We want an eight-legged walking spider robot that children of eight and up build themselves, and we'll sell it through our own web shop. I expect 100,000 kits a year. It goes out as loose pieces in a parcel, so it has to survive the courier, including a 1 m drop in its box. In kits like this the returns come from broken pieces and from builds that don't walk. A child should manage with bare hands: no tools, glue or soldering, and as few ways as possible to put a piece in the wrong place. They should also be able to see the works moving, since that's half the fun.

It runs on a single AA cell, 1.5 V, and takes 0.7 W at its rated load. I want at least two hours of walking from a fresh cell, at 50 mm/s or better on a smooth table. The feet should really step, lifting 10 mm or more, not shuffle. It only has to walk straight, but it mustn't tip over, walking or switched off. Built up, keep it within 180 mm long, 120 mm wide and 95 mm high, and under 130 g with the cell. It needs an on/off switch, and something to pick it up by while the legs are going. It has to pass EN 71 and EN 62115, so think about what happens when a child holds the legs still.

For making it we have what any toy firm has: a tool room, a machine shop, moulding presses and assembly benches, plus outside suppliers for pressings, wire goods, turned parts, rubber, foam, textiles, circuit boards, motors and packaging.

# The design

**What the spider has to do**

The limit of 130 g weighs 1.3 N; the pieces chosen below come to an estimated 121 g, or 1.2 N. Level walking needs little torque. The hard cases are the moment when one set of feet takes over from the other, a child holding a leg still, and a child building it wrongly.

**Legs that step**

1. *Each leg is a Klann linkage.* A foot carried straight on a crank draws a circle. For a 23 mm stride the body would then rise and fall 11.5 mm. A Jansen leg walks more smoothly but has six moving links, so eight legs need 48. The Klann leg has four: a connecting rod, two rockers and the leg, 32 in all. With a 5.5 mm crank throw the foot strides about 23 mm and lifts about 15 mm. The body still bobs about 6 mm, which I accept.

2. *Four feet always carry.* Each crank gear drives one leg on its outer face and one on its inner face, half a turn apart. The front inner and rear outer legs carry while the other four swing. The motor's 17 g sits 46 mm behind the drive shaft and the cell's 23 g sits 8 mm ahead of it. Together they move the balance point (17 × 46 − 23 × 8)/121 ≈ 5 mm rearward, while the feet stand over 50 mm out at each end.

3. *The links lie in two layers.* Rod and upper rocker run beside the case, and leg and lower rocker 0.2 mm further out. But for its letters the leg is the same on both faces, so one shape of each link serves all eight places and there are no left and right pieces to confuse.

**One motor, both sides in step**

4. *One motor drives everything.* A motor for each side would allow steering, which nobody asked for. It would add 17 g and a second gearbox, pass 130 g, and let the two sides fall out of step.

5. *The gearbox has a crown gear and two spur stages.* The ratio is 28/8 × 42/8 × 36/8 = 82.7. A 130-size motor makes 11,000 rpm unloaded, so the drive shaft turns at 133 rpm. In each side case a 16-tooth pinion drives two 20-tooth crank gears at 106 rpm.
   - At 0.45 A the motor gives about 0.31 mN m. Through 82.7:1 at an assumed 60% that is 15 mN m.
   - Lifting 1.2 N by 6 mm in a quarter turn of the cranks takes about 4 mN m at the shaft. With friction I estimate 9 mN m on average and up to 40 mN m for a moment at the changeover. Stall gives about 60 mN m.
   - A worm of 5 mm pitch diameter and 1.57 mm lead would reach only about 33% at a friction of 0.2. It would give 8.5 mN m rated and about 33 mN m stalled, so it could stop at every changeover.

6. *The fine gears run on steel and slippery plastic.* The motor pinion and output wheel are acetal, and the crown and middle gears nylon. Those two spin on 1.5 × 14 mm standard pins, shut in by the housing halves. The drive shaft is a 2.5 mm steel hexagon, 80 mm long. Its flats carry the torque, and the side pinions slide onto it.

**Joints for a child's hands**

7. *Links join by bayonets.* A link goes on folded and is then turned to its working angle. Its two lugs stay at least 35 degrees from their notches through the whole step. Snap pins would need a hard push on thin links, and screws get lost. A window under each lug lets the mould form it without a slide.

8. *Pegs hold the two running eyes of each leg.* Their shanks have four small ribs that crush in the hole, 0.2 mm over its diameter, so moulding scatter doesn't decide the grip. If one leg takes the whole stall torque, its crank peg sees 60 × 20/16 / 5.5 ≈ 14 N square to the crank. Near a leg's dead points the links can see more, so stalls are to be tested.

9. *A jig sets the timing.* It lines up the peg holes of a case's two crank gears, each held by one pin in its centre and one in its peg hole. Arrows on the pinion point along that line, and together with the crank pegs they show how the second case goes on the shaft to match the first.

**A deck that carries the rest**

10. The deck is a 2 mm plate with the cell's cradle on top and the gearbox below. The cradle is 15 mm wide for a 14.5 mm cell, and its lips spring 0.65 mm a side. Four ribbed posts take the side cases, and the cross brace's collars lock the cases there.

11. Two pins place the gearbox under the deck, and a snap strap carries it. The handle snaps into the deck's edges and rises between the inner legs.

12. A coil contact snaps into each end wall of the cradle. A short red lead runs from the front contact to the slide switch, a long red one from the switch to the thermal cut-out on the motor, and a black one from the motor back to the rear contact. We solder the motor and switch ends; the child twists the other two onto the contacts' eyes.

**How the pieces are made**

- *Deck, cases, side gears, links, pegs, housings and fittings:* injection-moulded transparent ABS, so that the works show. At 800,000 of each link a year, moulding also gives the pins and lugs for free. Long walls have 0.6 degrees of draft.
- *Fine gears:* injection moulded, with gates kept off the teeth.
- *Drive shaft:* drawn hexagon wire of unleaded steel, sawn, chamfered and zinc plated.
- *Contacts:* coiled spring wire, nickel plated.
- *Foot sleeves:* rubber tube with a 3 mm bore, cut 9.2 mm long and stretched over 3.4 mm toes.
- *Bought:* motor with a thermal cut-out soldered to one tag, slide switch, axle pins and cell.

**Building it**

We build the gearbox, with its motor and soldered leads. The child then:

1. hangs the gearbox under the deck and snaps the strap over it;
2. fits the switch, its retainer, the contacts and the handle;
3. sets three gears on the jig, lays them in a case half, draws the jig off and closes the case, twice;
4. turns the links together, with the leg's letter for that end of the case facing out, turns each leg set onto its case and presses in two pegs;
5. pushes both cases onto the shaft and posts, with arrows and crank pegs standing alike;
6. clips in the brace, pushes on the sleeves and inserts the cell.

The cell lifts out past its lips. The pegs can be pulled by their wings to free a leg.

**Check against the brief**

The model that follows doesn't have the changes still called for below, and can't be released without them.

- *Size:* met; about 162 mm over the feet, 104 mm over the pegs and 94 mm high.
- *Mass under 130 g:* 121 g estimated; to be weighed.
- *Supply:* met on the motor's figures; 1.5 V × 0.45 A ≈ 0.7 W.
- *50 mm/s:* about 70 mm/s worked out at an estimated 0.34 A from a fresh cell, without slip. Late in the two hours, at about 1.2 V and with a 1 ohm winding, 70 × (1.2 − 0.34)/(1.5 − 0.34) ≈ 52 mm/s is left. That is too close on estimates; the speed is to be tested over the full two hours, and the gear ratio lowered if it falls short.
- *Two hours:* 0.34 A × 2 h = 0.68 Ah, well inside an alkaline AA; to be tested.
- *10 mm lift:* met; about 15 mm at mid-swing.
- *No tipping:* met on a level table by the feet's positions, over 50 mm out at each end and at least 23 mm to each side.
- *Switch and handle:* both are there. A handle 82 mm high would be only level with the hips of the lifted legs, and about 8 mm inside them, so its top stands at 82 + 12 = 94 mm. That leaves 12 − 3.4 ≈ 9 mm between the hips' height and the underside of its bar, so a child's finger may still reach down to them. The height limit leaves the bar only 1 mm to rise, so a guard between handle and hips has to be worked out. Picking the spider up while it walks is to be tested with children.
- *Walking straight, works in view:* one shaft drives both sides, and the cases and gearbox are transparent; straightness is to be tested.
- *Bare hands:* missed at step 3, which needs the jig; no other step needs a tool. Marks on the crank gears must replace it, unless the buyer, still to be asked, allows a jig in the kit. The push and snap forces are to be tested with children.
- *Few wrong builds:* missed at the second case. Second knee holes and shorter throws, for other gaits, could be mixed and make the spider limp, so each leg has one knee hole and each crank gear one throw. With two outer holes on a gear face, a peg in the wrong one would put its leg half a turn out, so each face has a single hole, closed toward the other face. A leg still fits its links back to front, with its foot pointing outward. It therefore bears an R on one face and an L on the other, and the letter facing out tells at which end of a case it belongs, right or left as the child looks at it; a key would call for left and right legs. The hexagon also lets a case go on 60 degrees out if the arrows are ignored. The second case must go on in step only. How is to be worked out, as the cranks make 16/20 of a turn to each turn of the shaft, and a keyed hexagon alone could still leave them 72 degrees out.
- *Parcel drop, EN 71:* to be tested. The gearbox's 8.6 mm wide window is open below, with gear teeth under 2 mm inside it, and must be covered to keep fingers out.
- *EN 62115:* to be tested, and the main risk. There is no fuse or slip clutch, so held legs make 1.25 A × 1.5 V ≈ 1.9 W of heat, most of it in the motor, and the current passes a switch rated at 0.5 A. A thermal cut-out therefore lies on the motor's can, to break the circuit when held legs heat it and close it again as the motor cools. The cut-out's temperature has to be chosen by test. The switch can stay: 1.5 V is too little to hold an arc, and at an assumed 0.03 ohm its contacts take 1.25² × 0.03 ≈ 0.05 W. Their warmth is to be checked with the legs held.
- *Fine gears:* their teeth overlap little, with an estimated contact ratio just over 1.1; smooth running is to be tested.
- *Volume:* moulding suits 100,000 kits a year; not costed.

design.py (build123d, millimetres) builds the pieces and their assembly, and ends with product, the parts list, where each made piece names the folder of its shop programs. Part 1 of 2:

FILE: design.py
"""Eight-legged walking spider kit: one motor, a crown and spur gearbox, two side gear cases, eight Klann legs."""

import math
from functools import cache

from build123d import *

# x runs across the body, y from the switch to the motor, z up. Heights are from the drive shaft.

# Fits
DRAFT = 0.6  # degrees
SLOPE = math.tan(math.radians(DRAFT))
PLAY = 0.2  # running, on the diameter
FINE_PLAY, FINE_GRIP = 0.1, 0.04  # running and pressed in the gearbox, on the diameter
BITE, KNURL_RIBS = 0.2, 4  # a knurl's crests over its hole, on the diameter
LIGHT_BITE = 0.1  # the same where a child pushes two knurls home at once
LATCH_PLAY = 0.25  # by which a barb overruns its ledge
LEAD = 0.3  # lead-in chamfer

# Linkage: (outward, up) on a side case
CRANK_Y, THROW = 18, 5.5
UPPER_PIVOT, LOWER_PIVOT = (15.5, 16), (33, -10)
ROD_ELBOW, ROD_KNEE, LOWER_L, UPPER_L = 18, 40.5, 18.5, 30
THIGH, TOE = 27.5, (66, 19)  # on the leg, from the hip
CRANK_ANGLE = 120  # of the outer rear pins as the robot stands

# Layers, outward from a side case's middle plane
CASE_X = 32.5
PLATE_IN, PLATE_OUT, RIM_U = 3.2, 5, 5.2
ROD_U, BLADE_T, ROD_EYE_T = 5.4, 1.6, 2.1
LEG_U, LEG_T = 9, 2.6
BOSS_U, SOCKET_U, HUB_U = 7.5, 8.5, 7

# Bayonet pins and their keyholes
PIN_D, LUG_W, LUG_REACH, LUG_T, SHOULDER_D = 3.5, 1.6, 2.7, 1.4, 6.8
KEY_PLAY, WINDOW_IN, WINDOW_OUT = 0.15, 1.4, 2.9
HIP_KEY, KNEE_KEY, POST_KEY = 20, 35, 125  # the angles at which the links go on

# Links
BIG_EYE_D, JOURNAL_D, SMALL_EYE_D = 9.5, 6, 8
ROD_W, LOWER_W, UPPER_W = 6.8, 6, 10
HIP_D, KNEE_D, KNEE_W, ANKLE_W, RIB_W = 10, 7.4, 8.6, 3.8, 2
TOE_D, TOE_L, TOE_ANGLE = 3.4, 7, 39
MARK_AT, MARK_D = (13.8, -1.2), 8  # the pad that bears a leg's letters
SLEEVE_D, SLEEVE_BORE, SLEEVE_L, SLEEVE_PAST = 5, 3, 9.2, 1.9

# Side case
CASE_W, CASE_BOTTOM, CASE_CORNER_R = 76.6, -16, 5.9
CASE_FLANK, CASE_PEAK, CASE_DIP = (31.5, 8.5), (16.5, 22.3), 18.5
CASE_RIM, PANEL_DEPTH, CASE_RIB = 2.3, 0.6, 2
POST_AT, BOSS_D, BOSS_BORE = (8, 13), 6.5, 3.8
SOCKET_FLOOR, DOWEL_L, DOWEL_DEPTH = 1, 2.6, 2.9
NOTCH_AT, NOTCH_W = (8.5, -13.5), 2.6

# Side gears and pegs
SIDE_M, PINION_Z, CRANK_Z, SIDE_FACE, SIDE_BACKLASH = 1, 16, 20, 5, 0.2
RIM_D, RIM_WALL, WEB_T = 16.5, 1, 1.6
PEG_HOLE, PEG_FLOOR, TUBE_D, CENTRE_TUBE_D, CENTRE_HOLE = 3, 1.2, 5.2, 4.8, 2.2
HUB_D, PINION_MOUTH_D = 5.5, 3.2
GATE_WELL_Y, GATE_WELL_D, GATE_WELL_DEPTH = 6.9, 1.6, 0.3  # they keep the gates' scars under the crank gear's face
HEX_GRIP, HEX_PLAY = 3.2, 0.08  # the pinion slides on the shaft, and grips its flats this far each side of its middle
ARROW_FROM, ARROW_TO, ARROW_W, ARROW_DEPTH = 4.7, 6.3, 1.2, 0.3  # the pinion's timing arrows
NECK_D, NECK_L, FLANGE_D, FLANGE_T = 7.2, 1.6, 9, 1
WING_W, WING_T, WING_L = 7.5, 2, 6.5
CRANK_SHANK, PIVOT_SHANK = 7.5, 4.4

# Timing jig
JIG_BAR_D, JIG_PIN_L, JIG_TAB = 3.6, 8, (18, 8, 1.6)

# Cross brace
BRACE_D, BRACE_BAR_X, BRACE_COLLAR_D = 3, 24, 3.8
BRACE_TIP_D, BRACE_SLIT_W, BRACE_SLIT_L = 2.5, 0.8, 10.5

# Deck
DECK_BOTTOM, DECK_TOP, DECK_W, DECK_FRONT = 11, 13, 28, -49.8
TAIL_Y, TAIL_L, TAIL_W = 21, 70, 32.6
POST_X = 28
CRADLE_W, CRADLE_FRONT, CRADLE_REAR, CRADLE_WALL = 15, -35.3, 25.3, 1.2  # for an IEC R6 (AA) cell
SIDE_WALL_H, END_WALL_H, END_WALL_T, CONTACT_SLOT = 10.5, 14, 1.4, 3.8
CONTACT_THROAT = 3.5  # the contact's neck snaps through it
CELL_STOP = 2.4  # from each end wall
LIP_Y, LIP_L, LIP_X, LIP_Z, LIP_WINDOW_X = -6, 7, 6.6, 23.6, 4.2
GUSSET_T, GUSSET_ROOT, GUSSET_TIP = 1.3, 7.5, 3.2
LIP_ROOM = 1  # between the wall and the gusset behind each lip, so that the wall can spring
NOTCH_THROAT, JAW_W, JAW_SLIT, JAW_ROOT_X = 3.7, 1.1, 1, 9.2  # two spring jaws close each of the handle's notches
SWITCH_Y, PAD_W, PAD_L, PAD_H, POCKET_W, POCKET_L, POCKET_TOP = -43.9, 26, 11, 1.3, 23.2, 8.5, 12.8
PAD_HOLE_AT, PAD_HOLE_D = (9.8, 1.8), 1.8
LEAD_WINDOW_Y, LEAD_SLOT_AT, LEAD_D = -37.55, (-10.5, 35.3), 1.2
EAR_PIN_AT, EAR_PIN_D, EAR_T = (11.7, 9.5), 2.5, 1.8
STUD_HOLE = 2.1  # for the retainer's studs and the gearbox's dowels
RETAINER_T, RETAINER_DEPTH, RETAINER_WALL, RETAINER_SOCKET_L = 1.3, 9.8, 1.1, 4.3

# Handle and strap
HANDLE_X, HANDLE_D, HANDLE_NECK, HANDLE_TOP = 12.3, 3.4, 4, 60.3  # its bar stands clear above the lifted legs' hips
HANDLE_KNOB_D, HANDLE_KNOB_H = 5.6, 2.2
STRAP_Y, STRAP_W, STRAP_T, BARB, BARB_H = 24.2, 10, 2, 1.2, 4
STRAP_KNEE_Z, STRAP_X = -3, 10.4  # each arm lies on the gearbox up to its knee, and leans out from there to the deck

# Bought units
CELL_D, CELL_L, CELL_REAR = 14.3, 50.3, 17.3  # IEC R6
CELL_Z = DECK_TOP + CELL_D / 2
MOTOR_Y, MOTOR_D, MOTOR_FLATS, CAN_L, CAP_L = 34, 20.1, 15.1, 20.5, 4.5  # FA-130 frame
MOTOR_SHAFT_D, MOTOR_SHAFT_L, NOSE_D, NOSE_L, TAG_Z = 2, 9.5, 6.15, 1.6, 4.5
CUTOUT_L, CUTOUT_W, CUTOUT_T = 8, 3.8, 1.3  # the thermal cut-out, soldered to the motor's upper tag
SWITCH_PITCH, SWITCH_BODY, SWITCH_PLATE_T, SWITCH_TRAVEL = 15, (10.8, 5.8, 5), 0.4, 3  # SS12F15 slide switch
KNOB, KNOB_H, TERMINAL_PITCH, TERMINAL_L = 3, 7, 3, 2.6
MOTOR_REAR, SWITCH_SEAT = MOTOR_Y + CAN_L + CAP_L, POCKET_TOP - SWITCH_PLATE_T

# Gearbox
BOX_X, BOX_Z, BOX_FRONT, BOX_WALL, COLLAR_L = 9, 11, -11.6, 1.2, 4
COLLAR_R, COLLAR_GAP = 11.2, 4.8  # the collar is open on top, where the deck lies on the gearbox
BOX_WINDOW = (-3, 23, 4.3)  # from y, to y, half width
BOX_WAIST, BOX_EDGE_R = (3, 27.5), 2.6  # between its end blocks the long edges are rounded
EAR_RIB_Y, EAR_RIB_T, EAR_RIB_H, EAR_RIB_L = 3.2, 1, 2.6, 3.6
CHEEK_Z, HOOK_X, HOOK_T = 7.5, 5.3, 1.5
BOX_BOSSES = [(y, z) for y in (-8.7, 30.7) for z in (-8.2, 8.2)]
BOX_BOSS_D, SHAFT_BOSS_D, SHAFT_BOSS_X = 4.8, 5.6, 11.5
BOX_BOSS_CORE, BOX_DOWEL_DEPTH = 2.6, 3.1
NEST_PLAY, NOSE_PLAY = 0.4, 0.07  # round the can, and round the nose that places the pinion
NEST_RIB_Z, NEST_RIB_BITE = 5, 0.04  # ribs that crush on the can's flats, so that it can't yaw
SHAFT_AF, SHAFT_L, SHAFT_TIP_D, SHAFT_LEAD = 2.5, 80, 1.8, 0.6
SHAFT_BORE, AXLE_D, AXLE_L = 3.4, 1.5, 14  # the axles are ISO 2338 pins, shut in by the two halves
AXLE_ROOM = AXLE_L + 0.8  # between the floors of an axle's two holes, so that the halves close on the standard's longest pin
AXLE_BORE = AXLE_D + FINE_PLAY

# Gears: full-depth teeth, 82.7:1 in all. With the bearings' play taken up, each mesh keeps a contact ratio over 1.1
CROWN_M, MOTOR_Z, CROWN_Z, MOTOR_SHIFT = 0.5, 8, 28, 0.3  # tooth counts
MIDDLE_M, MIDDLE_Z, OUTPUT_M, OUTPUT_Z = 0.4, 42, 0.5, 36  # tooth counts
FINE_PINION_Z, FINE_SHIFT, FINE_ADDENDUM = 8, 0.5, 0.9
FINE_BACKLASH = 0.08  # all of it comes off the wheels
MESH_SET = FINE_PLAY / 2  # the axles stand so much closer than the pitch circles ask, as the load parts the gears
MIDDLE_Y = OUTPUT_M * (FINE_PINION_Z + OUTPUT_Z) / 2 - MESH_SET
CROWN_Y = MIDDLE_Y + MIDDLE_M * (FINE_PINION_Z + MIDDLE_Z) / 2 - MESH_SET
GEAR_LEFT, GEAR_RIGHT, AXLE_BOSS_D, SLIM_HUB_D = -4, 3, 4.2, 3  # the gears' ends along x, their bosses, and the middle gear's hub
END_PLAY = 0.15  # at each end; the crown gear has none on the left, where the tooth force holds it on its boss
CROWN_ROOT, CROWN_TIP, CROWN_IN, CROWN_OUT = -2.8, -1.65, 6.9, 7.8
MIDDLE_WHEEL, OUTPUT_WHEEL = (1.5, GEAR_RIGHT), (-1.1, 1.1)
LEFT_JOURNAL_D, RIGHT_JOURNAL_D, JOURNAL_X, THRUST_D = 5, 4.2, 6.5, 6  # the output wheel's hubs run in the housing
MOTOR_PINION_L, MOTOR_PINION_COLLAR = 4.5, (5.6, 1)
CLIP_Y, CLIP_W, CLIP_T, CLIP_BACK, CLIP_END = 40, 5.8, 0.9, 1.4, 3.5
CLIP_LEAD_X = -MOTOR_FLATS / 2 - CLIP_BACK - 0.5

WIRE_D, EYE_R, EYE_ANGLE = 0.5, 2, 300
PLUS_PRELOAD, MINUS_PRELOAD = 0.4, 3.5  # the cell squeezes the cones by so much; they are drawn at their free length, reaching into it
OUTER_COIL_R, NECK_COIL_R, BASE_COIL_R, TIP_COIL_R = 2.6, 1.6, 4, 1.9
COIL_SEAT, COIL_RISE, NECK_TURNS = 0.05, 0.3, 5  # the coil that lies on the wall's inner face, and the close ones in its slot
PLUS_OUTER_TURNS, MINUS_OUTER_TURNS = 2, 4
PLUS_EYE_TURN, MINUS_EYE_TURN = 180, 90  # of the eye about the wire, out of the first coil's plane; the plus eye is laid flat, clear of the finger on the switch


def polar(radius, angle, origin=(0, 0)):
    return origin[0] + radius * math.cos(math.radians(angle)), origin[1] + radius * math.sin(math.radians(angle))


def bearing(a, b):
    return math.degrees(math.atan2(b[1] - a[1], b[0] - a[0]))


def both_ends(point):
    return [point, (-point[0], point[1])]


def meet(a, ra, b, rb):
    """Where a link of length ra from a meets one of length rb from b, left of the line a-b."""
    d = math.dist(a, b)
    return polar(ra, bearing(a, b) + math.degrees(math.acos((ra**2 + d**2 - rb**2) / (2 * ra * d))), a)


def linkage(crank):
    """Crank pin, elbow, knee and hip of one leg, as (outward, up)."""
    pin = polar(THROW, crank, (CRANK_Y, 0))
    elbow = meet(pin, ROD_ELBOW, LOWER_PIVOT, LOWER_L)
    knee = polar(ROD_KNEE, bearing(pin, elbow), pin)
    return pin, elbow, knee, meet(UPPER_PIVOT, UPPER_L, knee, THIGH)


# ---------------------------------------------------------------- shared outlines and features


def involute(angle):
    return math.tan(angle) - angle


def half_tooth(module, teeth, shift, radius):
    """Half the angle of a 20 degree tooth at a radius, in radians."""
    pressure = math.radians(20)
    base = module * teeth / 2 * math.cos(pressure)
    return (math.pi / 2 + 2 * shift * math.tan(pressure)) / teeth + involute(pressure) - involute(math.acos(min(1, base / radius)))


def gear_outline(module, teeth, backlash, shift=0.0, addendum=1.0, flare=0.0):
    """Involute spur teeth, one of them on +x, thinned by half the backlash. Under the base circle each flank runs out by flare."""
    pitch = module * teeth / 2
    root, tip = pitch + module * (shift - 1.25), pitch + module * (shift + addendum)
    start = max(root - 0.02, pitch * math.cos(math.radians(20)))
    stations = (0, 0.1, 0.35, 0.65, 1) if teeth < 12 else (0, 0.4, 1)  # a small pinion's flank takes two arcs
    radii = [start + k * (tip - start) for k in stations]
    flank = [polar(r, math.degrees(half_tooth(module, teeth, shift, r) - backlash / 4 / pitch)) for r in radii]
    other = [(x, -y) for x, y in flank]
    foot = polar(root - 0.02, bearing((0, 0), flank[0]) + math.degrees(flare / root)) if flare else polar(root / 2, bearing((0, 0), flank[0]))
    with BuildSketch() as tooth:
        with BuildLine():
            for k in range(0, len(flank) - 1, 2):
                ThreePointArc(*flank[k:k + 3])
                ThreePointArc(*other[k:k + 3])
            Line(flank[-1], other[-1])
            Polyline(flank[0], foot, (foot[0], -foot[1]), other[0])
        make_face()
    with BuildSketch() as outline:
        Circle(root)
        with PolarLocations(0, teeth):
            add(tooth.sketch)
    return outline.sketch


def fine_pinion(module):
    return gear_outline(module, FINE_PINION_Z, 0, FINE_SHIFT, FINE_ADDENDUM)


def fine_wheel(module, teeth):
    return gear_outline(module, teeth, 2 * FINE_BACKLASH, -FINE_SHIFT, flare=0.4 * module)


def hexagon(across_flats):
    with BuildSketch() as outline:
        RegularPolygon(across_flats / 2, 6, major_radius=False)
    return outline.sketch


def drafted(outline, start, end):
    """An outline extruded along z, true at start and drafted toward its end."""
    base = Plane(origin=(0, 0, start), z_dir=(0, 0, end - start))
    with BuildPart() as part:
        extrude(Pos(0, 0, start) * outline, amount=abs(end - start), dir=base.z_dir)
        draft([face for face in part.faces() if abs(face.normal_at().Z) < 0.5], base, DRAFT)
    return part.part


def boss(diameter, start, end, lead=0.0):
    """A round boss along z, of that diameter at start, drafted toward its end."""
    return rod(diameter, start, end, lead, SLOPE)


def rod(diameter, start, end, lead=0.0, slope=0.0):
    """A plain round along z, with a lead-in at its end."""
    radius, way = diameter / 2 - slope * abs(end - start), math.copysign(lead, end - start)
    tip = [(radius, end - way), (radius - lead, end)] if lead else [(radius, end)]
    with BuildPart() as part:
        with BuildSketch(Plane.XZ):
            Polygon((0, start), (diameter / 2, start), *tip, (0, end), align=None)
        revolve(axis=Axis.Z)
    return part.part


def bore(diameter, mouth, end, lead=LEAD, slope=0.0):
    """The room of a hole along z, with a lead-in at its mouth."""
    radius, way = diameter / 2, math.copysign(lead, end - mouth)
    with BuildPart() as part:
        with BuildSketch(Plane.XZ):
            Polygon((0, mouth), (radius + lead, mouth), (radius - slope * lead, mouth + way), (radius - slope * abs(end - mouth), end), (0, end), align=None)
        revolve(axis=Axis.Z)
    return part.part


def socket(diameter, mouth, end):
    """A drafted hole. What is pressed into it has the same taper."""
    return bore(diameter, mouth, end, LEAD, SLOPE)


def knurled(hole, start, end, bite=BITE):
    """A drafted pin along z with a straight knurl. Its core clears the socket; its ribs crush, and take up the mouldings' scatter."""
    crest, rib = (hole + bite) / 2, 0.5
    with BuildSketch() as section:
        Circle(hole / 2 - 0.06)
        with PolarLocations(crest - rib, KNURL_RIBS):
            RegularPolygon(rib, 4)
    with BuildPart() as pin:
        add(drafted(section.sketch, start, end))
        add(rod(2 * crest + 0.1, start, end, LEAD + 0.2), mode=Mode.INTERSECT)
    return pin.part


def keyhole(angle=0):
    with BuildSketch() as hole:
        Circle((PIN_D + PLAY) / 2)
        SlotOverall(2 * (LUG_REACH + KEY_PLAY), LUG_W + 2 * KEY_PLAY, rotation=angle)
    return hole.sketch


def lug_blades(foot, lugs, angle=0):
    """The room under a bayonet pin's two lugs, down through the link, by which the core forms them."""
    with BuildSketch() as window:
        RectangleRounded(WINDOW_OUT - WINDOW_IN, LUG_W + 0.4, 0.3)
    with BuildPart() as blades:
        with PolarLocations((WINDOW_IN + WINDOW_OUT) / 2, 2, angle):
            add(drafted(window.sketch, foot, lugs))
    return blades.part


def bayonet_pin(foot, lugs, angle=0):
    """A pin that rises from z = foot, with two lugs whose undersides lie at z = lugs."""
    with BuildPart() as pin:
        add(boss(PIN_D + 0.05, foot, lugs + LUG_T + LEAD + 0.05, LEAD))
        with BuildSketch(Plane.XY.offset(lugs)):
            SlotOverall(2 * LUG_REACH, LUG_W, rotation=angle)
        extrude(amount=LUG_T)
    return pin.part


# ---------------------------------------------------------------- legs

LINK_LUGS = LEG_U + LEG_T / 2 + PLAY - ROD_U  # over the back of a rod or upper rocker
POST_LUGS = ROD_U + ROD_EYE_T + PLAY
ANKLE = polar(-TOE_L, TOE_ANGLE, TOE)
KNEE = (THIGH, 0)


def leg_band(at_hip, at_knee, at_ankle):
    """A curved band along the leg, by its three widths."""
    left, right = [[(0, way * at_hip / 2), (THIGH, way * at_knee / 2), polar(way * at_ankle / 2, TOE_ANGLE + 90, ANKLE)] for way in (1, -1)]
    with BuildSketch() as band:
        with BuildLine():
            ThreePointArc(*left)
            ThreePointArc(*right)
            Line(left[0], right[0])
            Line(left[2], right[2])
        make_face()
    return band.sketch


def toe():
    """The round end that takes the sleeve, along z from the ankle."""
    with BuildPart() as part:
        add(rod(TOE_D, -0.5, TOE_L + TOE_D / 2))
        fillet(part.edges().group_by(Axis.Z)[-1], TOE_D / 2 - 0.2)
    return part.part


def leg_letter(face):
    """L for a leg's +z face, R for the other: the end of the case where that face looks outward."""
    with BuildSketch() as letter:
        if face > 0:
            with Locations((0, -2.1)):
                Rectangle(3.2, 0.8)
        else:
            with Locations((0, 1.05)):
                RectangleRounded(3.2, 2.9, 0.9)
                Rectangle(1.6, 1.3, mode=Mode.SUBTRACT)
            Polygon((-0.2, 0), (0.7, -2.5), (1.6, -2.5), (0.7, 0), align=None)
        with Locations((-1.2, 0)):
            Rectangle(0.8, 5)
    return letter.sketch


@cache
def make_leg():
    """Hip at the origin, knee on +x; but for its letters the same on both faces, so it serves either hand."""
    with BuildPart() as leg:
        extrude(leg_band(HIP_D - 0.4, KNEE_W, ANKLE_W), amount=BLADE_T / 2, both=True)
        extrude(leg_band(RIB_W, RIB_W, RIB_W), amount=LEG_T / 2 - 0.1, both=True)
        with BuildSketch():
            with Locations(MARK_AT):
                Circle(MARK_D / 2)
        extrude(amount=LEG_T / 2 - 0.1, both=True)
        with BuildSketch():
            Circle(HIP_D / 2)
            with Locations(KNEE):
                Circle(KNEE_D / 2)
        extrude(amount=LEG_T / 2, both=True)
        with Locations(Plane(origin=(*ANKLE, 0), x_dir=(0, 0, 1), z_dir=(*polar(1, TOE_ANGLE), 0))):
            add(toe())
        with BuildSketch():
            add(keyhole(HIP_KEY))
            with Locations(KNEE):
                add(keyhole(KNEE_KEY))
        extrude(amount=LEG_T, both=True, mode=Mode.SUBTRACT)
        # The letters are sunk in the pad as deep as the blade's face, their tops toward the hip
        for face in (1, -1):
            floor = Plane(origin=(*MARK_AT, face * BLADE_T / 2), x_dir=(0, face, 0), z_dir=(0, 0, face))
            extrude(floor * leg_letter(face), amount=1, dir=(0, 0, face), mode=Mode.SUBTRACT)
    return leg.part


@cache
def make_connecting_rod():
    """Crank eye at the origin, elbow and knee pins on +x, its back on z = 0."""
    pins = [(ROD_ELBOW, 0), (ROD_KNEE, 0)]
    with BuildPart() as link:
        with BuildSketch():
            Rectangle(ROD_KNEE, ROD_W, align=(Align.MIN, Align.CENTER))
        extrude(amount=BLADE_T)
        with BuildSketch():
            Circle(BIG_EYE_D / 2)
            with Locations(pins[0]):
                Circle(SHOULDER_D / 2 + 0.3)
            with Locations(pins[1]):
                Circle(SMALL_EYE_D / 2)
        extrude(amount=ROD_EYE_T)
        add(bore(JOURNAL_D + PLAY, ROD_EYE_T, 0), mode=Mode.SUBTRACT)
        with Locations(*pins):
            add(bayonet_pin(ROD_EYE_T, LINK_LUGS))
            add(lug_blades(0, LINK_LUGS), mode=Mode.SUBTRACT)
    return link.part


@cache
def make_upper_rocker():
    """Keyhole at the origin, hip pin on +x, its back on z = 0."""
    radius = SMALL_EYE_D / 2
    with BuildPart() as link:
        with BuildSketch():
            with BuildLine():
                for way in (-1, 1):
                    ThreePointArc((-0.5, way * radius), (UPPER_L / 2, way * UPPER_W / 2), (UPPER_L + 0.5, way * radius))
                ThreePointArc((-0.5, radius), (-radius - 0.2, 0), (-0.5, -radius))
                ThreePointArc((UPPER_L + 0.5, radius), (UPPER_L + radius + 0.2, 0), (UPPER_L + 0.5, -radius))
            make_face()
        extrude(amount=BLADE_T)
        with BuildSketch():
            with Locations((0, 0), (UPPER_L, 0)):
                Circle(KNEE_D / 2)
        extrude(amount=ROD_EYE_T)
        extrude(keyhole(), amount=ROD_EYE_T, mode=Mode.SUBTRACT)
        with Locations((UPPER_L, 0)):
            add(bayonet_pin(ROD_EYE_T, LINK_LUGS))
            add(lug_blades(0, LINK_LUGS), mode=Mode.SUBTRACT)
    return link.part


@cache
def make_lower_rocker():
    """Pivot eye at the origin, elbow keyhole on +x."""
    with BuildPart() as link:
        with BuildSketch():
            Rectangle(LOWER_L, LOWER_W, align=(Align.MIN, Align.CENTER))
        extrude(amount=BLADE_T / 2, both=True)
        with BuildSketch():
            Circle(BIG_EYE_D / 2)
            with Locations((LOWER_L, 0)):
                Circle(SMALL_EYE_D / 2)
        extrude(amount=LEG_T / 2, both=True)
        for way in (-1, 1):
            add(bore(JOURNAL_D + PLAY, way * LEG_T / 2, 0), mode=Mode.SUBTRACT)
        with BuildSketch():
            with Locations((LOWER_L, 0)):
                add(keyhole())
        extrude(amount=LEG_T, both=True, mode=Mode.SUBTRACT)
    return link.part


@cache
def make_foot_sleeve():
    with BuildPart() as sleeve:
        with BuildSketch():
            Circle(SLEEVE_D / 2)
            Circle(SLEEVE_BORE / 2, mode=Mode.SUBTRACT)
        extrude(amount=SLEEVE_L)
    return sleeve.part


# ---------------------------------------------------------------- side cases


def case_outline(inset=0.0):
    half, bottom, radius = CASE_W / 2 - inset, CASE_BOTTOM + inset, CASE_CORNER_R - inset
    arch = [(half, bottom + radius), polar(-inset, 30, CASE_FLANK), polar(-1.2 * inset, 85, CASE_PEAK)]
    with BuildSketch() as outline:
        with BuildLine():
            for end in (-1, 1):
                RadiusArc((end * half, bottom + radius), (end * (half - radius), bottom), end * radius)
                ThreePointArc(*[(end * y, z) for y, z in arch])
            Line(*both_ends((half - radius, bottom)))
            ThreePointArc(arch[2], (0, CASE_DIP - inset), both_ends(arch[2])[1])
        make_face()
        fillet(outline.vertices().group_by(Axis.Y)[-1], 4)
    return outline.sketch


def case_panels():
    """The sunk panels of a case half: what its rim, rings and ribs leave free."""
    crank = (CRANK_Y, 0)
    with BuildSketch() as webs:
        for spot, radius in ((crank, 10.8), (POST_AT, 5.4), (UPPER_PIVOT, 5.6), (LOWER_PIVOT, 5.8), (NOTCH_AT, 3.8)):
            with Locations(Pos(spot) * Rot(Z=bearing(spot, crank) if spot != crank else 180)):
                Circle(radius)
        for tip, width in (((0, 0), CASE_RIB), (CASE_FLANK, CASE_RIB), (LOWER_PIVOT, CASE_RIB), (NOTCH_AT, CASE_RIB), (POST_AT, 6), (UPPER_PIVOT, 7)):
            with Locations(Pos(crank) * Rot(Z=bearing(crank, tip))):
                Rectangle(math.dist(crank, tip), width, align=(Align.MIN, Align.CENTER))
        Polygon(crank, POST_AT, UPPER_PIVOT, align=None)
        mirror(about=Plane.YZ)
        Circle(4.8)
    with BuildSketch() as panels:
        add(case_outline(CASE_RIM))
        add(webs.sketch, mode=Mode.SUBTRACT)
    with BuildPart() as sunk:
        extrude(Pos(0, 0, PLATE_OUT) * panels.sketch, amount=PANEL_DEPTH, dir=(0, 0, -1))
        fillet(sunk.edges().filter_by(Axis.Z), 0.4)
    return sunk.part


@cache
def make_case_half():
    """z = 0 is the case's middle plane. Dowels at one end and holes at the other let two equal halves close on each other."""
    with BuildPart() as half:
        with BuildSketch(Plane.XY.offset(PLATE_IN)):
            add(case_outline())
            with Locations(*both_ends(NOTCH_AT)):
                Circle(BRACE_D / 2 + 0.03, mode=Mode.SUBTRACT)
                Rectangle(NOTCH_W, 4, align=(Align.CENTER, Align.MAX), mode=Mode.SUBTRACT)
                Polygon((0, 0.3), (-2.8, -4), (2.8, -4), align=None, mode=Mode.SUBTRACT)
        extrude(amount=PLATE_OUT - PLATE_IN)
        add(case_panels(), mode=Mode.SUBTRACT)
        # Thrust rings and bearings of the three gears
        for spots, ring, journal in ((both_ends((CRANK_Y, 0)), RIM_D + 3.5, RIM_D), ([(0, 0)], HUB_D + 3.5, HUB_D)):
            with Locations(*spots):
                add(rod(ring, PLATE_IN, SIDE_FACE / 2 + PLAY))
                add(bore(journal + PLAY, SIDE_FACE / 2 + PLAY, PLATE_OUT), mode=Mode.SUBTRACT)
        # Sockets for the deck's posts and the pivot pegs; inside they space the halves
        for spot, height in ((POST_AT, SOCKET_U), (LOWER_PIVOT, BOSS_U)):
            dowel_end, hole_end = both_ends(spot)
            with Locations(dowel_end, hole_end):
                add(boss(BOSS_D, PLATE_OUT, height))
                add(boss(BOSS_D, PLATE_IN, 0))
                add(socket(BOSS_BORE, height, SOCKET_FLOOR), mode=Mode.SUBTRACT)
            with Locations(dowel_end):
                add(knurled(BOSS_BORE, 0, -DOWEL_L))
            with Locations(hole_end):
                add(socket(BOSS_BORE, 0, DOWEL_DEPTH), mode=Mode.SUBTRACT)
        # Bayonet posts of the upper rockers
        for spot, angle in zip(both_ends(UPPER_PIVOT), (POST_KEY, 180 - POST_KEY)):
            with Locations(spot):
                add(rod(SHOULDER_D, PLATE_OUT, RIM_U))
                add(bayonet_pin(RIM_U, POST_LUGS, angle))
                add(lug_blades(PLATE_IN, POST_LUGS, angle), mode=Mode.SUBTRACT)
    return half.part


@cache
def make_crank_gear():
    """Its rims run in the case's windows. Each face has one peg hole, half a turn from the other face's."""
    holes = both_ends((THROW, 0))
    with BuildPart() as gear:
        add(drafted(gear_outline(SIDE_M, CRANK_Z, SIDE_BACKLASH), 0, SIDE_FACE / 2))
        add(boss(RIM_D, SIDE_FACE / 2, RIM_U, LEAD))
        with BuildSketch(Plane.XY.offset(RIM_U)):
            Circle(RIM_D / 2 - RIM_WALL)
            Circle(CENTRE_TUBE_D / 2, mode=Mode.SUBTRACT)
            Rectangle(2 * THROW, 2.4, mode=Mode.SUBTRACT)
            Rectangle(2.4, RIM_D, mode=Mode.SUBTRACT)
            with Locations(*holes):
                Circle(TUBE_D / 2, mode=Mode.SUBTRACT)
        extrude(amount=WEB_T / 2 - RIM_U, taper=DRAFT, mode=Mode.SUBTRACT)
        add(boss(CENTRE_HOLE, RIM_U, 0), mode=Mode.SUBTRACT)
        mirror(about=Plane.XY)
        for face in (1, -1):
            with Locations((face * THROW, 0)):
                add(socket(PEG_HOLE, face * RIM_U, face * (PEG_FLOOR - RIM_U)), mode=Mode.SUBTRACT)
        with Locations((0, GATE_WELL_Y), (0, -GATE_WELL_Y)):
            add(rod(GATE_WELL_D, RIM_U, RIM_U - GATE_WELL_DEPTH, 0.2), mode=Mode.SUBTRACT)
    return gear.part


@cache
def make_centre_pinion():
    """Two timing arrows, a tooth gap and a corner of the hexagon lie on x."""
    with BuildPart() as gear:
        add(drafted(Rot(Z=180 / PINION_Z) * gear_outline(SIDE_M, PINION_Z, SIDE_BACKLASH), 0, SIDE_FACE / 2))
        add(boss(HUB_D + 0.03, SIDE_FACE / 2, HUB_U, 0.15))
        with BuildSketch():
            for middle in range(45, 360, 90):
                SlotArc(Edge.make_circle(4.5, start_angle=middle - 22, end_angle=middle + 22), 1.8)
        extrude(amount=SIDE_FACE / 2, mode=Mode.SUBTRACT)
        with BuildSketch(Plane.XY.offset(SIDE_FACE / 2)):
            Polygon((ARROW_FROM, -ARROW_W / 2), (ARROW_TO, 0), (ARROW_FROM, ARROW_W / 2), align=None)
            mirror(about=Plane.YZ)
        extrude(amount=ARROW_DEPTH, dir=(0, 0, -1), mode=Mode.SUBTRACT)
        extrude(hexagon(SHAFT_AF + HEX_PLAY), amount=HUB_U, mode=Mode.SUBTRACT)
        add(bore(PINION_MOUTH_D, HUB_U, HEX_GRIP, 0.15, SLOPE), mode=Mode.SUBTRACT)
        with Locations((0, 0, HEX_GRIP)):
            Cone(1.1, 1.55, 0.45, align=(Align.CENTER, Align.CENTER, Align.MAX), mode=Mode.SUBTRACT)
        mirror(about=Plane.XY)
    return gear.part


@cache
def make_timing_jig():
    """Lies in z = 0. Its pins hold a case's gears in step: two in each crank gear, at its centre and in its peg hole, and one in the pinion."""
    reach = CRANK_Y + THROW + JIG_BAR_D / 2 + 0.7
    length, width, thickness = JIG_TAB
    with BuildPart() as jig:
        with Locations(Plane.YZ):
            add(rod(JIG_BAR_D, -reach, reach))
        fillet(jig.edges().filter_by(GeomType.CIRCLE), 0.8)
        with BuildSketch() as tab:
            Rectangle(length, width, align=(Align.CENTER, Align.MIN))
            fillet(tab.vertices().group_by(Axis.Y)[-1], 2.5)
        extrude(amount=thickness / 2, both=True)
        with Locations(Plane.XZ):
            add(rod(SHAFT_AF - 0.1, 0, JIG_BAR_D / 2 + JIG_PIN_L, LEAD))
            with Locations(*both_ends((CRANK_Y, 0))):
                add(rod(CENTRE_HOLE - PLAY, 0, JIG_BAR_D / 2 + JIG_PIN_L, LEAD))
            with Locations(*both_ends((CRANK_Y + THROW, 0))):
                add(rod(PEG_HOLE - PLAY, 0, JIG_BAR_D / 2 + JIG_PIN_L, LEAD))
    return jig.part


def peg(hole, length, journal):
    """Shoulder on z = 0, the knurled shank below it; journal, neck, flange and finger wing above."""
    with BuildPart() as part:
        add(knurled(hole, 0, -length))
        add(rod(JOURNAL_D, journal, 0, LEAD))
        add(rod(NECK_D, journal, journal + NECK_L))
        add(rod(FLANGE_D, journal + NECK_L, journal + NECK_L + FLANGE_T, LEAD))
        with BuildSketch(Plane.XZ) as wing:
            with Locations((0, journal + NECK_L + FLANGE_T)):
                Rectangle(WING_W, WING_L, align=(Align.CENTER, Align.MIN))
            fillet(wing.vertices().group_by(Axis.Y)[-1], 2.5)
        extrude(amount=WING_T / 2, both=True)
    return part.part


CRANK_JOURNAL = ROD_U + ROD_EYE_T + PLAY - RIM_U
PIVOT_JOURNAL = LEG_U + LEG_T / 2 + PLAY - BOSS_U


@cache
def make_crank_peg():
    return peg(PEG_HOLE, CRANK_SHANK, CRANK_JOURNAL)


@cache
def make_pivot_peg():
    return peg(BOSS_BORE, PIVOT_SHANK, PIVOT_JOURNAL)


@cache
def make_cross_brace():
    """Lies in z = 0. Each prong is slit, so that it springs through the notch of a case's inner plate;
    its collars stand between the two plates, and keep the case on the deck's posts."""
    y = NOTCH_AT[0]
    diagonal = math.hypot(BRACE_BAR_X, y)
    collars = (CASE_X - PLATE_IN + PLAY, CASE_X + PLATE_IN - PLAY - 1)
    with BuildPart() as brace:
        for way in (-1, 1):
            with Locations(Plane(origin=(0, 0, 0), z_dir=(BRACE_BAR_X, way * y, 0))):
                Cylinder(BRACE_D / 2 - 0.1 + way * 0.02, 2 * diagonal)
            with Locations(Plane(origin=(way * BRACE_BAR_X, 0, 0), z_dir=(0, 1, 0))):
                Cylinder(BRACE_D / 2 - 0.2, 2 * y)
            for end in (-1, 1):
                with Locations(Plane(origin=(0, end * y, 0), z_dir=(way, 0, 0))):
                    add(rod(BRACE_COLLAR_D, BRACE_BAR_X + 1.2, BRACE_BAR_X - 1.8, 0.5))
                    add(rod(BRACE_D, BRACE_BAR_X, collars[1]))
                    add(rod(BRACE_TIP_D, collars[1], CASE_X + PLATE_OUT, 0.5))
                    for start in collars:
                        add(rod(BRACE_COLLAR_D, start, start + 1))
        with BuildSketch():
            with GridLocations(2 * BRACE_BAR_X + BRACE_SLIT_L, 2 * y, 2, 2):
                SlotOverall(BRACE_SLIT_L, BRACE_SLIT_W)
        extrude(amount=BRACE_COLLAR_D, both=True, mode=Mode.SUBTRACT)
    return brace.part


# ---------------------------------------------------------------- deck and its fittings


def gusset(foot):
    """The rib on a post at +x, from x = foot; its end is the stop for the side case."""
    root, tip = CRADLE_W / 2 + CRADLE_WALL / 2, CASE_X - SOCKET_U
    with BuildPart() as rib:
        with BuildSketch(Plane.XY.offset(DECK_TOP)):
            with Locations((foot, 0)):
                Rectangle(tip - foot, GUSSET_T, align=(Align.MIN, Align.CENTER))
        extrude(amount=GUSSET_ROOT + 1, taper=DRAFT)
        split(bisect_by=Plane(origin=(root, 0, DECK_TOP + GUSSET_ROOT), z_dir=(GUSSET_TIP - GUSSET_ROOT, 0, root - tip)))
    return rib.part


def handle_notch():
    """The seat for the handle's neck at +x, its throat and lead-in, and the slits that free the two jaws."""
    seat, edge = (HANDLE_NECK + PLAY) / 2, DECK_W / 2
    with BuildSketch() as notch:
        with Locations((HANDLE_X, 0)):
            Circle(seat)
        mouth = [(HANDLE_X, NOTCH_THROAT / 2), (edge - 0.4, NOTCH_THROAT / 2), (edge + 0.2, seat + 0.2)]
        Polygon(*[(x, -y) for x, y in mouth], *reversed(mouth), align=None)
        with Locations(*[(JAW_ROOT_X + DECK_W / 4, way * (seat + JAW_W + JAW_SLIT / 2)) for way in (-1, 1)]):
            SlotOverall(DECK_W / 2, JAW_SLIT)
    return notch.sketch


@cache
def make_deck():
    inner, outer = CRADLE_W / 2, CRADLE_W / 2 + CRADLE_WALL
    top = Plane.XY.offset(DECK_TOP)
    with BuildPart() as deck:
        with BuildSketch(Plane.XY.offset(DECK_BOTTOM)) as plate:
            with Locations((0, DECK_FRONT)):
                Rectangle(DECK_W, POST_AT[0] - DECK_FRONT, align=(Align.CENTER, Align.MIN))
            fillet(plate.vertices().group_by(Axis.Y)[0], 4.5)
            with Locations((0, TAIL_Y)):
                Ellipse(TAIL_W / 2, TAIL_L / 2)
            with PolarLocations(0, 2):
                add(handle_notch(), mode=Mode.SUBTRACT)
            with Locations(*both_ends(((BOX_X + STRAP_X + STRAP_T) / 2, STRAP_Y))):
                Rectangle(STRAP_X + STRAP_T - BOX_X + 0.1, STRAP_W + PLAY, mode=Mode.SUBTRACT)
            with Locations(*both_ends(((LIP_WINDOW_X + inner) / 2, LIP_Y))):
                Rectangle(inner - LIP_WINDOW_X, LIP_L, mode=Mode.SUBTRACT)
            with Locations((0, LEAD_WINDOW_Y), (0, 2 * CRADLE_FRONT - END_WALL_T - LEAD_WINDOW_Y)):
                Rectangle(3.4, 1.6, mode=Mode.SUBTRACT)
            with Locations((LEAD_SLOT_AT[0] - 3, LEAD_SLOT_AT[1])):
                SlotCenterToCenter(6, 1.7, mode=Mode.SUBTRACT)
        extrude(amount=DECK_TOP - DECK_BOTTOM)
        # Cradle: side walls, the cell's stops, end walls with the contacts' slots
        with BuildSketch(top):
            with Locations(*both_ends(((inner + outer) / 2, (CRADLE_FRONT + CRADLE_REAR) / 2))):
                Rectangle(CRADLE_WALL, CRADLE_REAR - CRADLE_FRONT + END_WALL_T)
        extrude(amount=SIDE_WALL_H, taper=DRAFT)
        with BuildSketch(top):
            with Locations(*both_ends((inner - 1, CRADLE_FRONT + CELL_STOP)), *both_ends((inner - 1, CRADLE_REAR - CELL_STOP))):
                Rectangle(3, CRADLE_WALL)
        extrude(amount=SIDE_WALL_H - 1, taper=DRAFT)
        with BuildSketch(top):
            with Locations((0, CRADLE_FRONT - END_WALL_T / 2), (0, CRADLE_REAR + END_WALL_T / 2)):
                Rectangle(2 * outer + 0.3, END_WALL_T)
        extrude(amount=END_WALL_H, taper=DRAFT)
        for y in (CRADLE_FRONT - END_WALL_T / 2, CRADLE_REAR + END_WALL_T / 2):
            with BuildSketch(Plane.XZ.offset(-y)):
                with Locations((0, CELL_Z)):
                    Circle(CONTACT_SLOT / 2)
                    mouth = [(CONTACT_THROAT / 2, 0), (CONTACT_THROAT / 2, 1.3), (CONTACT_SLOT / 2 + 0.1, 4.5), (5, 9)]
                    Polygon(*mouth, *[(-x, z) for x, z in reversed(mouth)], align=None)
            extrude(amount=END_WALL_T, both=True, mode=Mode.SUBTRACT)
        # Lips that keep the cell in; the walls spring 0.65 mm for the largest cell
        with BuildSketch(Plane.XZ.offset(-LIP_Y)):
            Polygon((inner, DECK_TOP), (inner - 0.1, LIP_Z - 0.6), (LIP_X, LIP_Z - 0.1), (LIP_X, LIP_Z + 0.2), (inner, LIP_Z + 1.2),
                    (outer - 0.3, LIP_Z + 1.2), (outer - 0.3, DECK_TOP), align=None)
            mirror(about=Plane.YZ)
        extrude(amount=LIP_L / 2, both=True)
        # Posts for the side cases
        for side in (-1, 1):
            for y, foot in ((-POST_AT[0], outer + LIP_ROOM), (POST_AT[0], (inner + outer) / 2)):
                with Locations(Plane(origin=(0, y, POST_AT[1]), z_dir=(side, 0, 0))):
                    add(rod(BOSS_BORE + 0.2, outer - 0.5, CASE_X - SOCKET_U))
                    add(knurled(BOSS_BORE, CASE_X - SOCKET_U, POST_X, LIGHT_BITE))
                with Locations(Pos(0, y) * Rot(Z=90 - 90 * side)):
                    add(gusset(foot))
        # Switch pad, pocket and window
        with BuildSketch(top):
            with Locations((0, SWITCH_Y)):
                RectangleRounded(PAD_W, PAD_L, 4)
        extrude(amount=PAD_H, taper=20)
        with BuildSketch(Plane.XY.offset(DECK_BOTTOM)):
            with Locations((0, SWITCH_Y)):
                RectangleRounded(POCKET_W, POCKET_L, 2.7)
        extrude(amount=POCKET_TOP - DECK_BOTTOM, taper=DRAFT, mode=Mode.SUBTRACT)
        with Locations((0, SWITCH_Y, DECK_TOP)):
            Box(KNOB + SWITCH_TRAVEL + 1.5, KNOB + 1, 4 * PAD_H, mode=Mode.SUBTRACT)
            with Locations(*both_ends(PAD_HOLE_AT)):
                Cylinder(PAD_HOLE_D / 2, 4 * PAD_H, mode=Mode.SUBTRACT)
        with Locations(*both_ends((SWITCH_PITCH / 2, SWITCH_Y))):
            add(knurled(STUD_HOLE, POCKET_TOP, POCKET_TOP - RETAINER_SOCKET_L))
        # Pins for the gearbox's ears
        with Locations(*both_ends(EAR_PIN_AT)):
            add(rod(EAR_PIN_D, DECK_BOTTOM, DECK_BOTTOM - 2.4, 0.4))
    return deck.part


@cache
def make_handle():
    """Its legs are spread, and the neck between each pair of knobs is pushed into its notch through the deck's spring jaws."""
    corners = [(HANDLE_X, DECK_TOP + 1), (HANDLE_X, 30), (HANDLE_X - 2, 37), (HANDLE_X - 2.5, HANDLE_TOP)]
    under = DECK_BOTTOM - LATCH_PLAY
    with BuildPart() as handle:
        with BuildLine(Plane.XZ):
            FilletPolyline(*corners, *[(-x, z) for x, z in reversed(corners)], radius=4)
        with BuildSketch(Plane.XY.offset(DECK_TOP + 1)):
            with Locations((HANDLE_X, 0)):
                Circle(HANDLE_D / 2)
        sweep()
        with Locations(*both_ends((HANDLE_X, 0))):
            add(rod(HANDLE_KNOB_D, DECK_TOP, DECK_TOP + HANDLE_KNOB_H, 0.8))
            add(rod(HANDLE_NECK, under, DECK_TOP))
            add(rod(HANDLE_KNOB_D, under, under - HANDLE_KNOB_H, 1))
    return handle.part


@cache
def make_gearbox_strap():
    """Centred on y = 0; its barbs catch on top of the deck. The arms bend over their knees, and take 6 N each to unhook."""
    hug, out, catch = BOX_X + 0.02, STRAP_X + STRAP_T, DECK_TOP + LATCH_PLAY
    with BuildPart() as strap:
        with BuildSketch(Plane.XZ) as section:
            half = [(hug, -BOX_Z), (hug, STRAP_KNEE_Z), (STRAP_X, DECK_BOTTOM), (STRAP_X + 0.2, catch + BARB_H), (out - 0.6, catch + BARB_H),
                    (out + BARB, catch + 0.8), (out + BARB, catch), (out, catch), (out, DECK_BOTTOM), (hug + STRAP_T, STRAP_KNEE_Z), (hug + STRAP_T, -BOX_Z - STRAP_T)]
            Polygon(*half, *[(-x, z) for x, z in reversed(half)], align=None)
            fillet(section.vertices().group_by(Axis.Y)[-1], 0.5)
            fillet(section.vertices().group_by(Axis.Y)[1], 0.3)
            fillet(section.vertices().group_by(Axis.Y)[0], 0.3 + STRAP_T)
        extrude(amount=STRAP_W / 2, both=True, taper=DRAFT)
    return strap.part


def retainer_room():
    with BuildPart() as room:
        with BuildSketch():
            with Locations((0, -SWITCH_BODY[1] / 2 - 0.1)):
                Rectangle(SWITCH_BODY[0] + 0.3, POCKET_L + 2, align=(Align.CENTER, Align.MIN))
        extrude(amount=RETAINER_WALL - RETAINER_DEPTH, taper=DRAFT)
    return room.part


@cache
def make_switch_retainer():
    """A hood under the switch, open at the rear for the leads; z = 0 bears on the switch's ears."""
    with BuildPart() as hood:
        with BuildSketch():
            RectangleRounded(POCKET_W - PLAY, POCKET_L - PLAY, 2.6)
        extrude(amount=-RETAINER_T)
        with BuildSketch(Plane.XY.offset(-RETAINER_T)):
            RectangleRounded(SWITCH_BODY[0] + 0.3 + 2 * RETAINER_WALL, POCKET_L - PLAY, 0.8)
        extrude(amount=RETAINER_T - RETAINER_DEPTH, taper=DRAFT)
        fillet(hood.edges().group_by(Axis.Z)[0], 0.6)
        with Locations(*both_ends((SWITCH_PITCH / 2, 0))):
            add(rod(4.6, -RETAINER_T, -RETAINER_SOCKET_L, LEAD))
            add(socket(STUD_HOLE, 0, -RETAINER_SOCKET_L), mode=Mode.SUBTRACT)
        add(retainer_room(), mode=Mode.SUBTRACT)
    return hood.part


def contact_turns(outer_turns, length, cone_turns):
    """The outer coils and the cone's base pinch the end wall, the neck between them lies in its slot, and the cone presses on the cell."""
    rise = (length - WIRE_D / 2 - COIL_SEAT) / cone_turns
    step = (BASE_COIL_R - TIP_COIL_R) / cone_turns
    return [
        *[(OUTER_COIL_R, COIL_RISE)] * outer_turns,
        ((OUTER_COIL_R + NECK_COIL_R) / 2, 0),
        *[(NECK_COIL_R, COIL_RISE)] * NECK_TURNS,
        ((NECK_COIL_R + BASE_COIL_R) / 2, 0),
        (BASE_COIL_R, 0),
        *[(BASE_COIL_R - (k + 0.5) * step, rise) for k in range(cone_turns)],
        (TIP_COIL_R, 0),
    ]


def eye_plane(outer_turns, turn):
    """Its origin is the eye's centre; the wire leaves the eye on its +x, and runs into the first coil."""
    start = Vector(OUTER_COIL_R, 0, COIL_SEAT - COIL_RISE * (outer_turns + NECK_TURNS))
    across, up = polar(1, turn)
    return Plane(origin=start - EYE_R * Vector(across, 0, up), x_dir=(across, 0, up), z_dir=(-up, 0, across))


PLUS_TURNS = contact_turns(PLUS_OUTER_TURNS, CELL_REAR - CELL_L - CRADLE_FRONT + PLUS_PRELOAD, 3)
MINUS_TURNS = contact_turns(MINUS_OUTER_TURNS, CRADLE_REAR - CELL_REAR + MINUS_PRELOAD, 7)
PLUS_EYE, MINUS_EYE = eye_plane(PLUS_OUTER_TURNS, PLUS_EYE_TURN), eye_plane(MINUS_OUTER_TURNS, MINUS_EYE_TURN)


def contact(turns, eye):
    """Coiled about z toward the cell, with z = 0 on the end wall's inner face; the lead is twisted onto the eye."""
    points = [eye.from_local_coords(polar(EYE_R, -EYE_ANGLE * k / 8)) for k in range(8, 0, -1)]
    x, z, way = OUTER_COIL_R, eye.from_local_coords((EYE_R, 0)).Z, 1
    for radius, rise in turns:
        points += [(*polar(way * radius, 45 * k, (x - way * radius, 0)), z + rise * k / 4) for k in range(4)]
        x, z, way = x - 2 * way * radius, z + rise, -way
    with BuildPart() as spring:
        with BuildLine():
            wire = Spline(*points, (x, 0, z))
        with BuildSketch(Plane(origin=wire @ 0, z_dir=wire % 0)):
            Circle(WIRE_D / 2)
        sweep(is_frenet=True)
    return spring.part


@cache
def make_plus_contact():
    return contact(PLUS_TURNS, PLUS_EYE)


@cache
def make_minus_contact():
    return contact(MINUS_TURNS, MINUS_EYE)


# ---------------------------------------------------------------- gearbox

ALONG_X = Plane.YZ  # sketches (y, z), and extrudes along +x
ALONG_Y = Plane(origin=(0, 0, 0), x_dir=(1, 0, 0), z_dir=(0, 1, 0))


def drafted_block(y0, y1, half_height, depth, corner=0.0):
    """A block that rises along +x from the housing's joint."""
    with BuildPart() as block:
        with BuildSketch(ALONG_X):
            with Locations(((y0 + y1) / 2, 0)):
                RectangleRounded(y1 - y0, 2 * half_height, corner) if corner else Rectangle(y1 - y0, 2 * half_height)
        extrude(amount=depth, taper=DRAFT)
    return block.part


def motor_round(radius, y0, y1, depth):
    """Half a round along y, flat at x = depth, with drafted ends."""
    with BuildPart() as part:
        add(drafted_block(y0, y1, radius + 1, depth))
        with Locations(ALONG_Y):
            add(rod(2 * radius, y0 - 1, y1 + 1), mode=Mode.INTERSECT)
    return part.part


def box_shape(wall=0.0):
    """The gear room's outside, or with a wall its inside: a front block that curves round the output wheel, a waist with rounded edges, a rear block."""
    depth, height, rear = BOX_X - wall, BOX_Z - wall, MOTOR_Y - NOSE_L if wall else MOTOR_Y
    lobes, corner = BOX_BOSSES[:2], BOX_Z - BOX_BOSSES[1][1]
    with BuildPart() as waist:
        add(drafted_block(0, BOX_BOSSES[-1][0], height, depth))
        fillet(waist.faces().sort_by(Axis.X)[-1].edges().filter_by(Axis.Y), BOX_EDGE_R - wall)
    with BuildSketch() as front:
        Circle(-BOX_FRONT - wall)
        with Locations((lobes[0][0] + wall / 2, 0)):
            Rectangle(2 * BOX_Z, 2 * height, align=(Align.MIN, Align.CENTER))
        if not wall:
            with Locations(*lobes):
                Circle(corner)
        with Locations((BOX_WAIST[0] - wall, 0)):
            Rectangle(2 * BOX_Z, 2 * height, align=(Align.MAX, Align.CENTER), mode=Mode.INTERSECT)
    with BuildPart() as shape:
        add(waist.part)
        add(ALONG_X * drafted(front.sketch, 0, depth))
        add(drafted_block(BOX_WAIST[1] + wall, rear, height, depth, corner - wall))
    return shape.part


def housing_body():
    with BuildPart() as body:
        add(box_shape())
        add(motor_round(COLLAR_R, MOTOR_Y - NOSE_L, MOTOR_Y + COLLAR_L, BOX_X))
    return body.part


def ear_slot():
    """The deck's pin stands at its inner end, and so keeps the two halves shut."""
    with BuildSketch() as slot:
        with Locations((EAR_PIN_AT[0] + 0.3, EAR_PIN_AT[1])):
            SlotCenterToCenter(0.6, EAR_PIN_D + PLAY)
    return slot.sketch


def ear():
    tip, y, under = EAR_PIN_AT[0] + 3.3, EAR_PIN_AT[1], BOX_Z - EAR_T
    with BuildPart() as part:
        with BuildSketch(ALONG_X):
            with Locations((y, BOX_Z - EAR_T / 2)):
                Rectangle(20, EAR_T)
        extrude(amount=tip + 1, taper=DRAFT)
        with BuildSketch() as plan:
            Polygon((BOX_X - BOX_EDGE_R - 0.5, y - 7.5), (tip, y - 4), (tip, y + 4), (BOX_X - BOX_EDGE_R - 0.5, y + 7.5), align=None)
            fillet(plan.vertices().group_by(Axis.X)[-1], 3)
            add(ear_slot(), mode=Mode.SUBTRACT)
        extrude(amount=BOX_Z + 1, mode=Mode.INTERSECT)
        # A rib on each side of the slot
        for way in (-1, 1):
            with BuildSketch(Plane.XZ.offset(-y - way * EAR_RIB_Y)):
                Polygon((BOX_X - 0.5, under - EAR_RIB_H), (BOX_X + EAR_RIB_L, under + 0.3), (BOX_X - 0.5, under + 0.3), align=None)
            extrude(amount=EAR_RIB_T / 2, both=True)
    return part.part


def nest_ribs():
    """Two sharp ribs along the nest's flat."""
    flat = (MOTOR_FLATS + NEST_PLAY) / 2
    with BuildPart() as ribs:
        with BuildSketch(Plane.XZ.offset(-MOTOR_Y - 1)):
            with Locations((flat, -NEST_RIB_Z), (flat, NEST_RIB_Z)):
                RegularPolygon(NEST_PLAY / 2 + NEST_RIB_BITE, 4)
        extrude(amount=1.2 - COLLAR_L)
    return ribs.part

def housing_half(gear_end, crown_play, journal, bearing_end):
    """What both halves share, drawn on the +x side of the joint. The output wheel's hub runs in the front boss; the shaft passes clear."""
    room = BOX_X - BOX_WALL
    with BuildPart() as half:
        add(housing_body())
        add(ear())
        add(box_shape(BOX_WALL), mode=Mode.SUBTRACT)
        add(motor_round((MOTOR_D + NEST_PLAY) / 2, MOTOR_Y - 0.12, MOTOR_REAR, (MOTOR_FLATS + NEST_PLAY) / 2), mode=Mode.SUBTRACT)
        add(nest_ribs())
        with Locations(ALONG_Y):
            add(rod(NOSE_D + NOSE_PLAY, MOTOR_Y - 3, MOTOR_Y), mode=Mode.SUBTRACT)
        with BuildSketch():
            with Locations((0, (BOX_WINDOW[0] + BOX_WINDOW[1]) / 2)):
                RectangleRounded(2 * BOX_WINDOW[2], BOX_WINDOW[1] - BOX_WINDOW[0], 2.5)
        extrude(amount=BOX_Z + 1, both=True, mode=Mode.SUBTRACT)
        with Locations((0, MOTOR_Y - 0.3, MOTOR_FLATS / 2)):
            Box(COLLAR_GAP, 2 * COLLAR_L, BOX_Z, align=(Align.CENTER, Align.MIN, Align.MIN), mode=Mode.SUBTRACT)
        split(bisect_by=Plane.XY.offset(BOX_Z), keep=Keep.BOTTOM)
        with Locations(ALONG_X):
            with Locations(*BOX_BOSSES):
                add(boss(BOX_BOSS_D, room, 0))
                add(boss(BOX_BOSS_CORE, BOX_X, BOX_DOWEL_DEPTH), mode=Mode.SUBTRACT)
            add(boss(journal + 2 * BOX_WALL, room, gear_end + END_PLAY))
            add(boss(SHAFT_BOSS_D, BOX_X, SHAFT_BOSS_X))
            add(bore(journal + FINE_PLAY, gear_end + END_PLAY, bearing_end), mode=Mode.SUBTRACT)
            add(socket(SHAFT_BORE, bearing_end, SHAFT_BOSS_X), mode=Mode.SUBTRACT)
            for y, face in ((MIDDLE_Y, gear_end + END_PLAY), (CROWN_Y, gear_end + crown_play)):
                with Locations((y, 0)):
                    add(boss(AXLE_BOSS_D, room, face))
                    add(bore(AXLE_D, face, AXLE_ROOM / 2), mode=Mode.SUBTRACT)
    return half.part


def cheek_block():
    return drafted_block(MOTOR_Y + COLLAR_L - 1, MOTOR_REAR + HOOK_T, CHEEK_Z, BOX_X)


def cheek():
    """The plate along the motor's flat, with the hook behind its cap."""
    with BuildPart() as plate:
        add(cheek_block())
        add(drafted_block(MOTOR_Y, MOTOR_REAR + 0.1, CHEEK_Z + 1, (MOTOR_FLATS + NEST_PLAY) / 2), mode=Mode.SUBTRACT)
        split(bisect_by=ALONG_X.offset(HOOK_X))
    return plate.part


@cache
def make_right_housing():
    """With the four dowels, and the cheek whose hook holds the motor in its nest."""
    with BuildPart() as half:
        add(housing_half(GEAR_RIGHT, END_PLAY, RIGHT_JOURNAL_D, JOURNAL_X + END_PLAY))
        with Locations(ALONG_X):
            with Locations(*BOX_BOSSES):
                add(knurled(STUD_HOLE, 0, 0.2 - BOX_DOWEL_DEPTH))
        add(cheek())
    return half.part


@cache
def make_left_housing():
    """With the four dowel holes."""
    with BuildPart() as half:
        add(housing_half(-GEAR_LEFT, 0, LEFT_JOURNAL_D, JOURNAL_X + 0.5))
        with Locations(ALONG_X):
            with Locations(*BOX_BOSSES):
                add(socket(STUD_HOLE, 0, BOX_DOWEL_DEPTH), mode=Mode.SUBTRACT)
        mirror(about=Plane.YZ, mode=Mode.REPLACE)
    return half.part


def motor_outline():
    with BuildSketch() as outline:
        Circle(MOTOR_D / 2)
        Rectangle(MOTOR_FLATS, 2 * MOTOR_D, mode=Mode.INTERSECT)
    return outline.sketch


@cache
def make_lead_clip():
    """A C that springs over the motor's can, with a tunnel for each lead and a rib round the two tunnels, on z = 0."""
    tunnels = [(CLIP_LEAD_X, TAG_Z), (CLIP_LEAD_X, -TAG_Z)]
    with BuildPart() as clip:
        with BuildSketch():
            Circle(MOTOR_D / 2 + CLIP_T)
            Rectangle(MOTOR_FLATS + 2 * CLIP_BACK, 2 * MOTOR_D, mode=Mode.INTERSECT)
        extrude(amount=CLIP_W / 2)
        with Locations(*tunnels):
            add(rod(3.8, 0, CLIP_W / 2))
        with BuildSketch():
            with Locations((CLIP_LEAD_X, 0)):
                RectangleRounded(5, 2 * TAG_Z + 5, 2)
        extrude(amount=0.6)
        with BuildSketch():
            add(motor_outline())
            with Locations((CLIP_END, 0)):
                Rectangle(MOTOR_D, 2 * MOTOR_D, align=(Align.MIN, Align.CENTER))
            with Locations(*tunnels):
                Circle((LEAD_D + 0.3) / 2)
        extrude(amount=CLIP_W / 2, mode=Mode.SUBTRACT)
        mirror(about=Plane.XY)
    return clip.part


@cache
def make_motor_pinion():
    """Its collar faces the motor, and takes the gate."""
    diameter, length = MOTOR_PINION_COLLAR
    with BuildPart() as gear:
        extrude(gear_outline(CROWN_M, MOTOR_Z, 0, MOTOR_SHIFT), amount=MOTOR_PINION_L)
        add(rod(diameter, MOTOR_PINION_L, MOTOR_PINION_L + length))
        add(bore(MOTOR_SHAFT_D - FINE_GRIP, MOTOR_PINION_L + length, 0), mode=Mode.SUBTRACT)
    return gear.part


def crown_tooth():
    """One face tooth on +x. At each radius it is the rack that the motor's pinion rolls on there."""
    with BuildPart() as tooth:
        for radius in (CROWN_IN, CROWN_OUT):
            rolling = radius * MOTOR_Z / CROWN_Z
            lean = math.tan(math.acos(CROWN_M * MOTOR_Z / 2 * math.cos(math.radians(20)) / rolling))
            half = rolling * (math.pi / MOTOR_Z - half_tooth(CROWN_M, MOTOR_Z, MOTOR_SHIFT, rolling)) - FINE_BACKLASH / 2
            root, tip = [half - lean * (z + rolling) for z in (CROWN_ROOT, CROWN_TIP)]
            with BuildSketch(Plane.YZ.offset(radius)):
                Polygon((-root, CROWN_ROOT), (root, CROWN_ROOT), (tip, CROWN_TIP), (-tip, CROWN_TIP), align=None)
        loft()
    return tooth.part


@cache
def make_crown_gear():
    with BuildPart() as gear:
        add(rod(2 * CROWN_OUT + 0.2, GEAR_LEFT, CROWN_ROOT))
        with PolarLocations(0, CROWN_Z):
            add(crown_tooth())
        extrude(Plane.XY.offset(CROWN_ROOT) * fine_pinion(MIDDLE_M), amount=GEAR_RIGHT - CROWN_ROOT)
        add(bore(AXLE_BORE, GEAR_LEFT, GEAR_RIGHT), mode=Mode.SUBTRACT)
    return gear.part


@cache
def make_middle_gear():
    """Its slim hub passes the crown gear's rim."""
    with BuildPart() as gear:
        add(rod(SLIM_HUB_D, OUTPUT_WHEEL[0], GEAR_LEFT))
        extrude(Plane.XY.offset(OUTPUT_WHEEL[0]) * fine_pinion(OUTPUT_M), amount=MIDDLE_WHEEL[0] - OUTPUT_WHEEL[0])
        extrude(Plane.XY.offset(MIDDLE_WHEEL[0]) * fine_wheel(MIDDLE_M, MIDDLE_Z), amount=MIDDLE_WHEEL[1] - MIDDLE_WHEEL[0])
        add(bore(AXLE_BORE, GEAR_RIGHT, GEAR_LEFT), mode=Mode.SUBTRACT)
    return gear.part
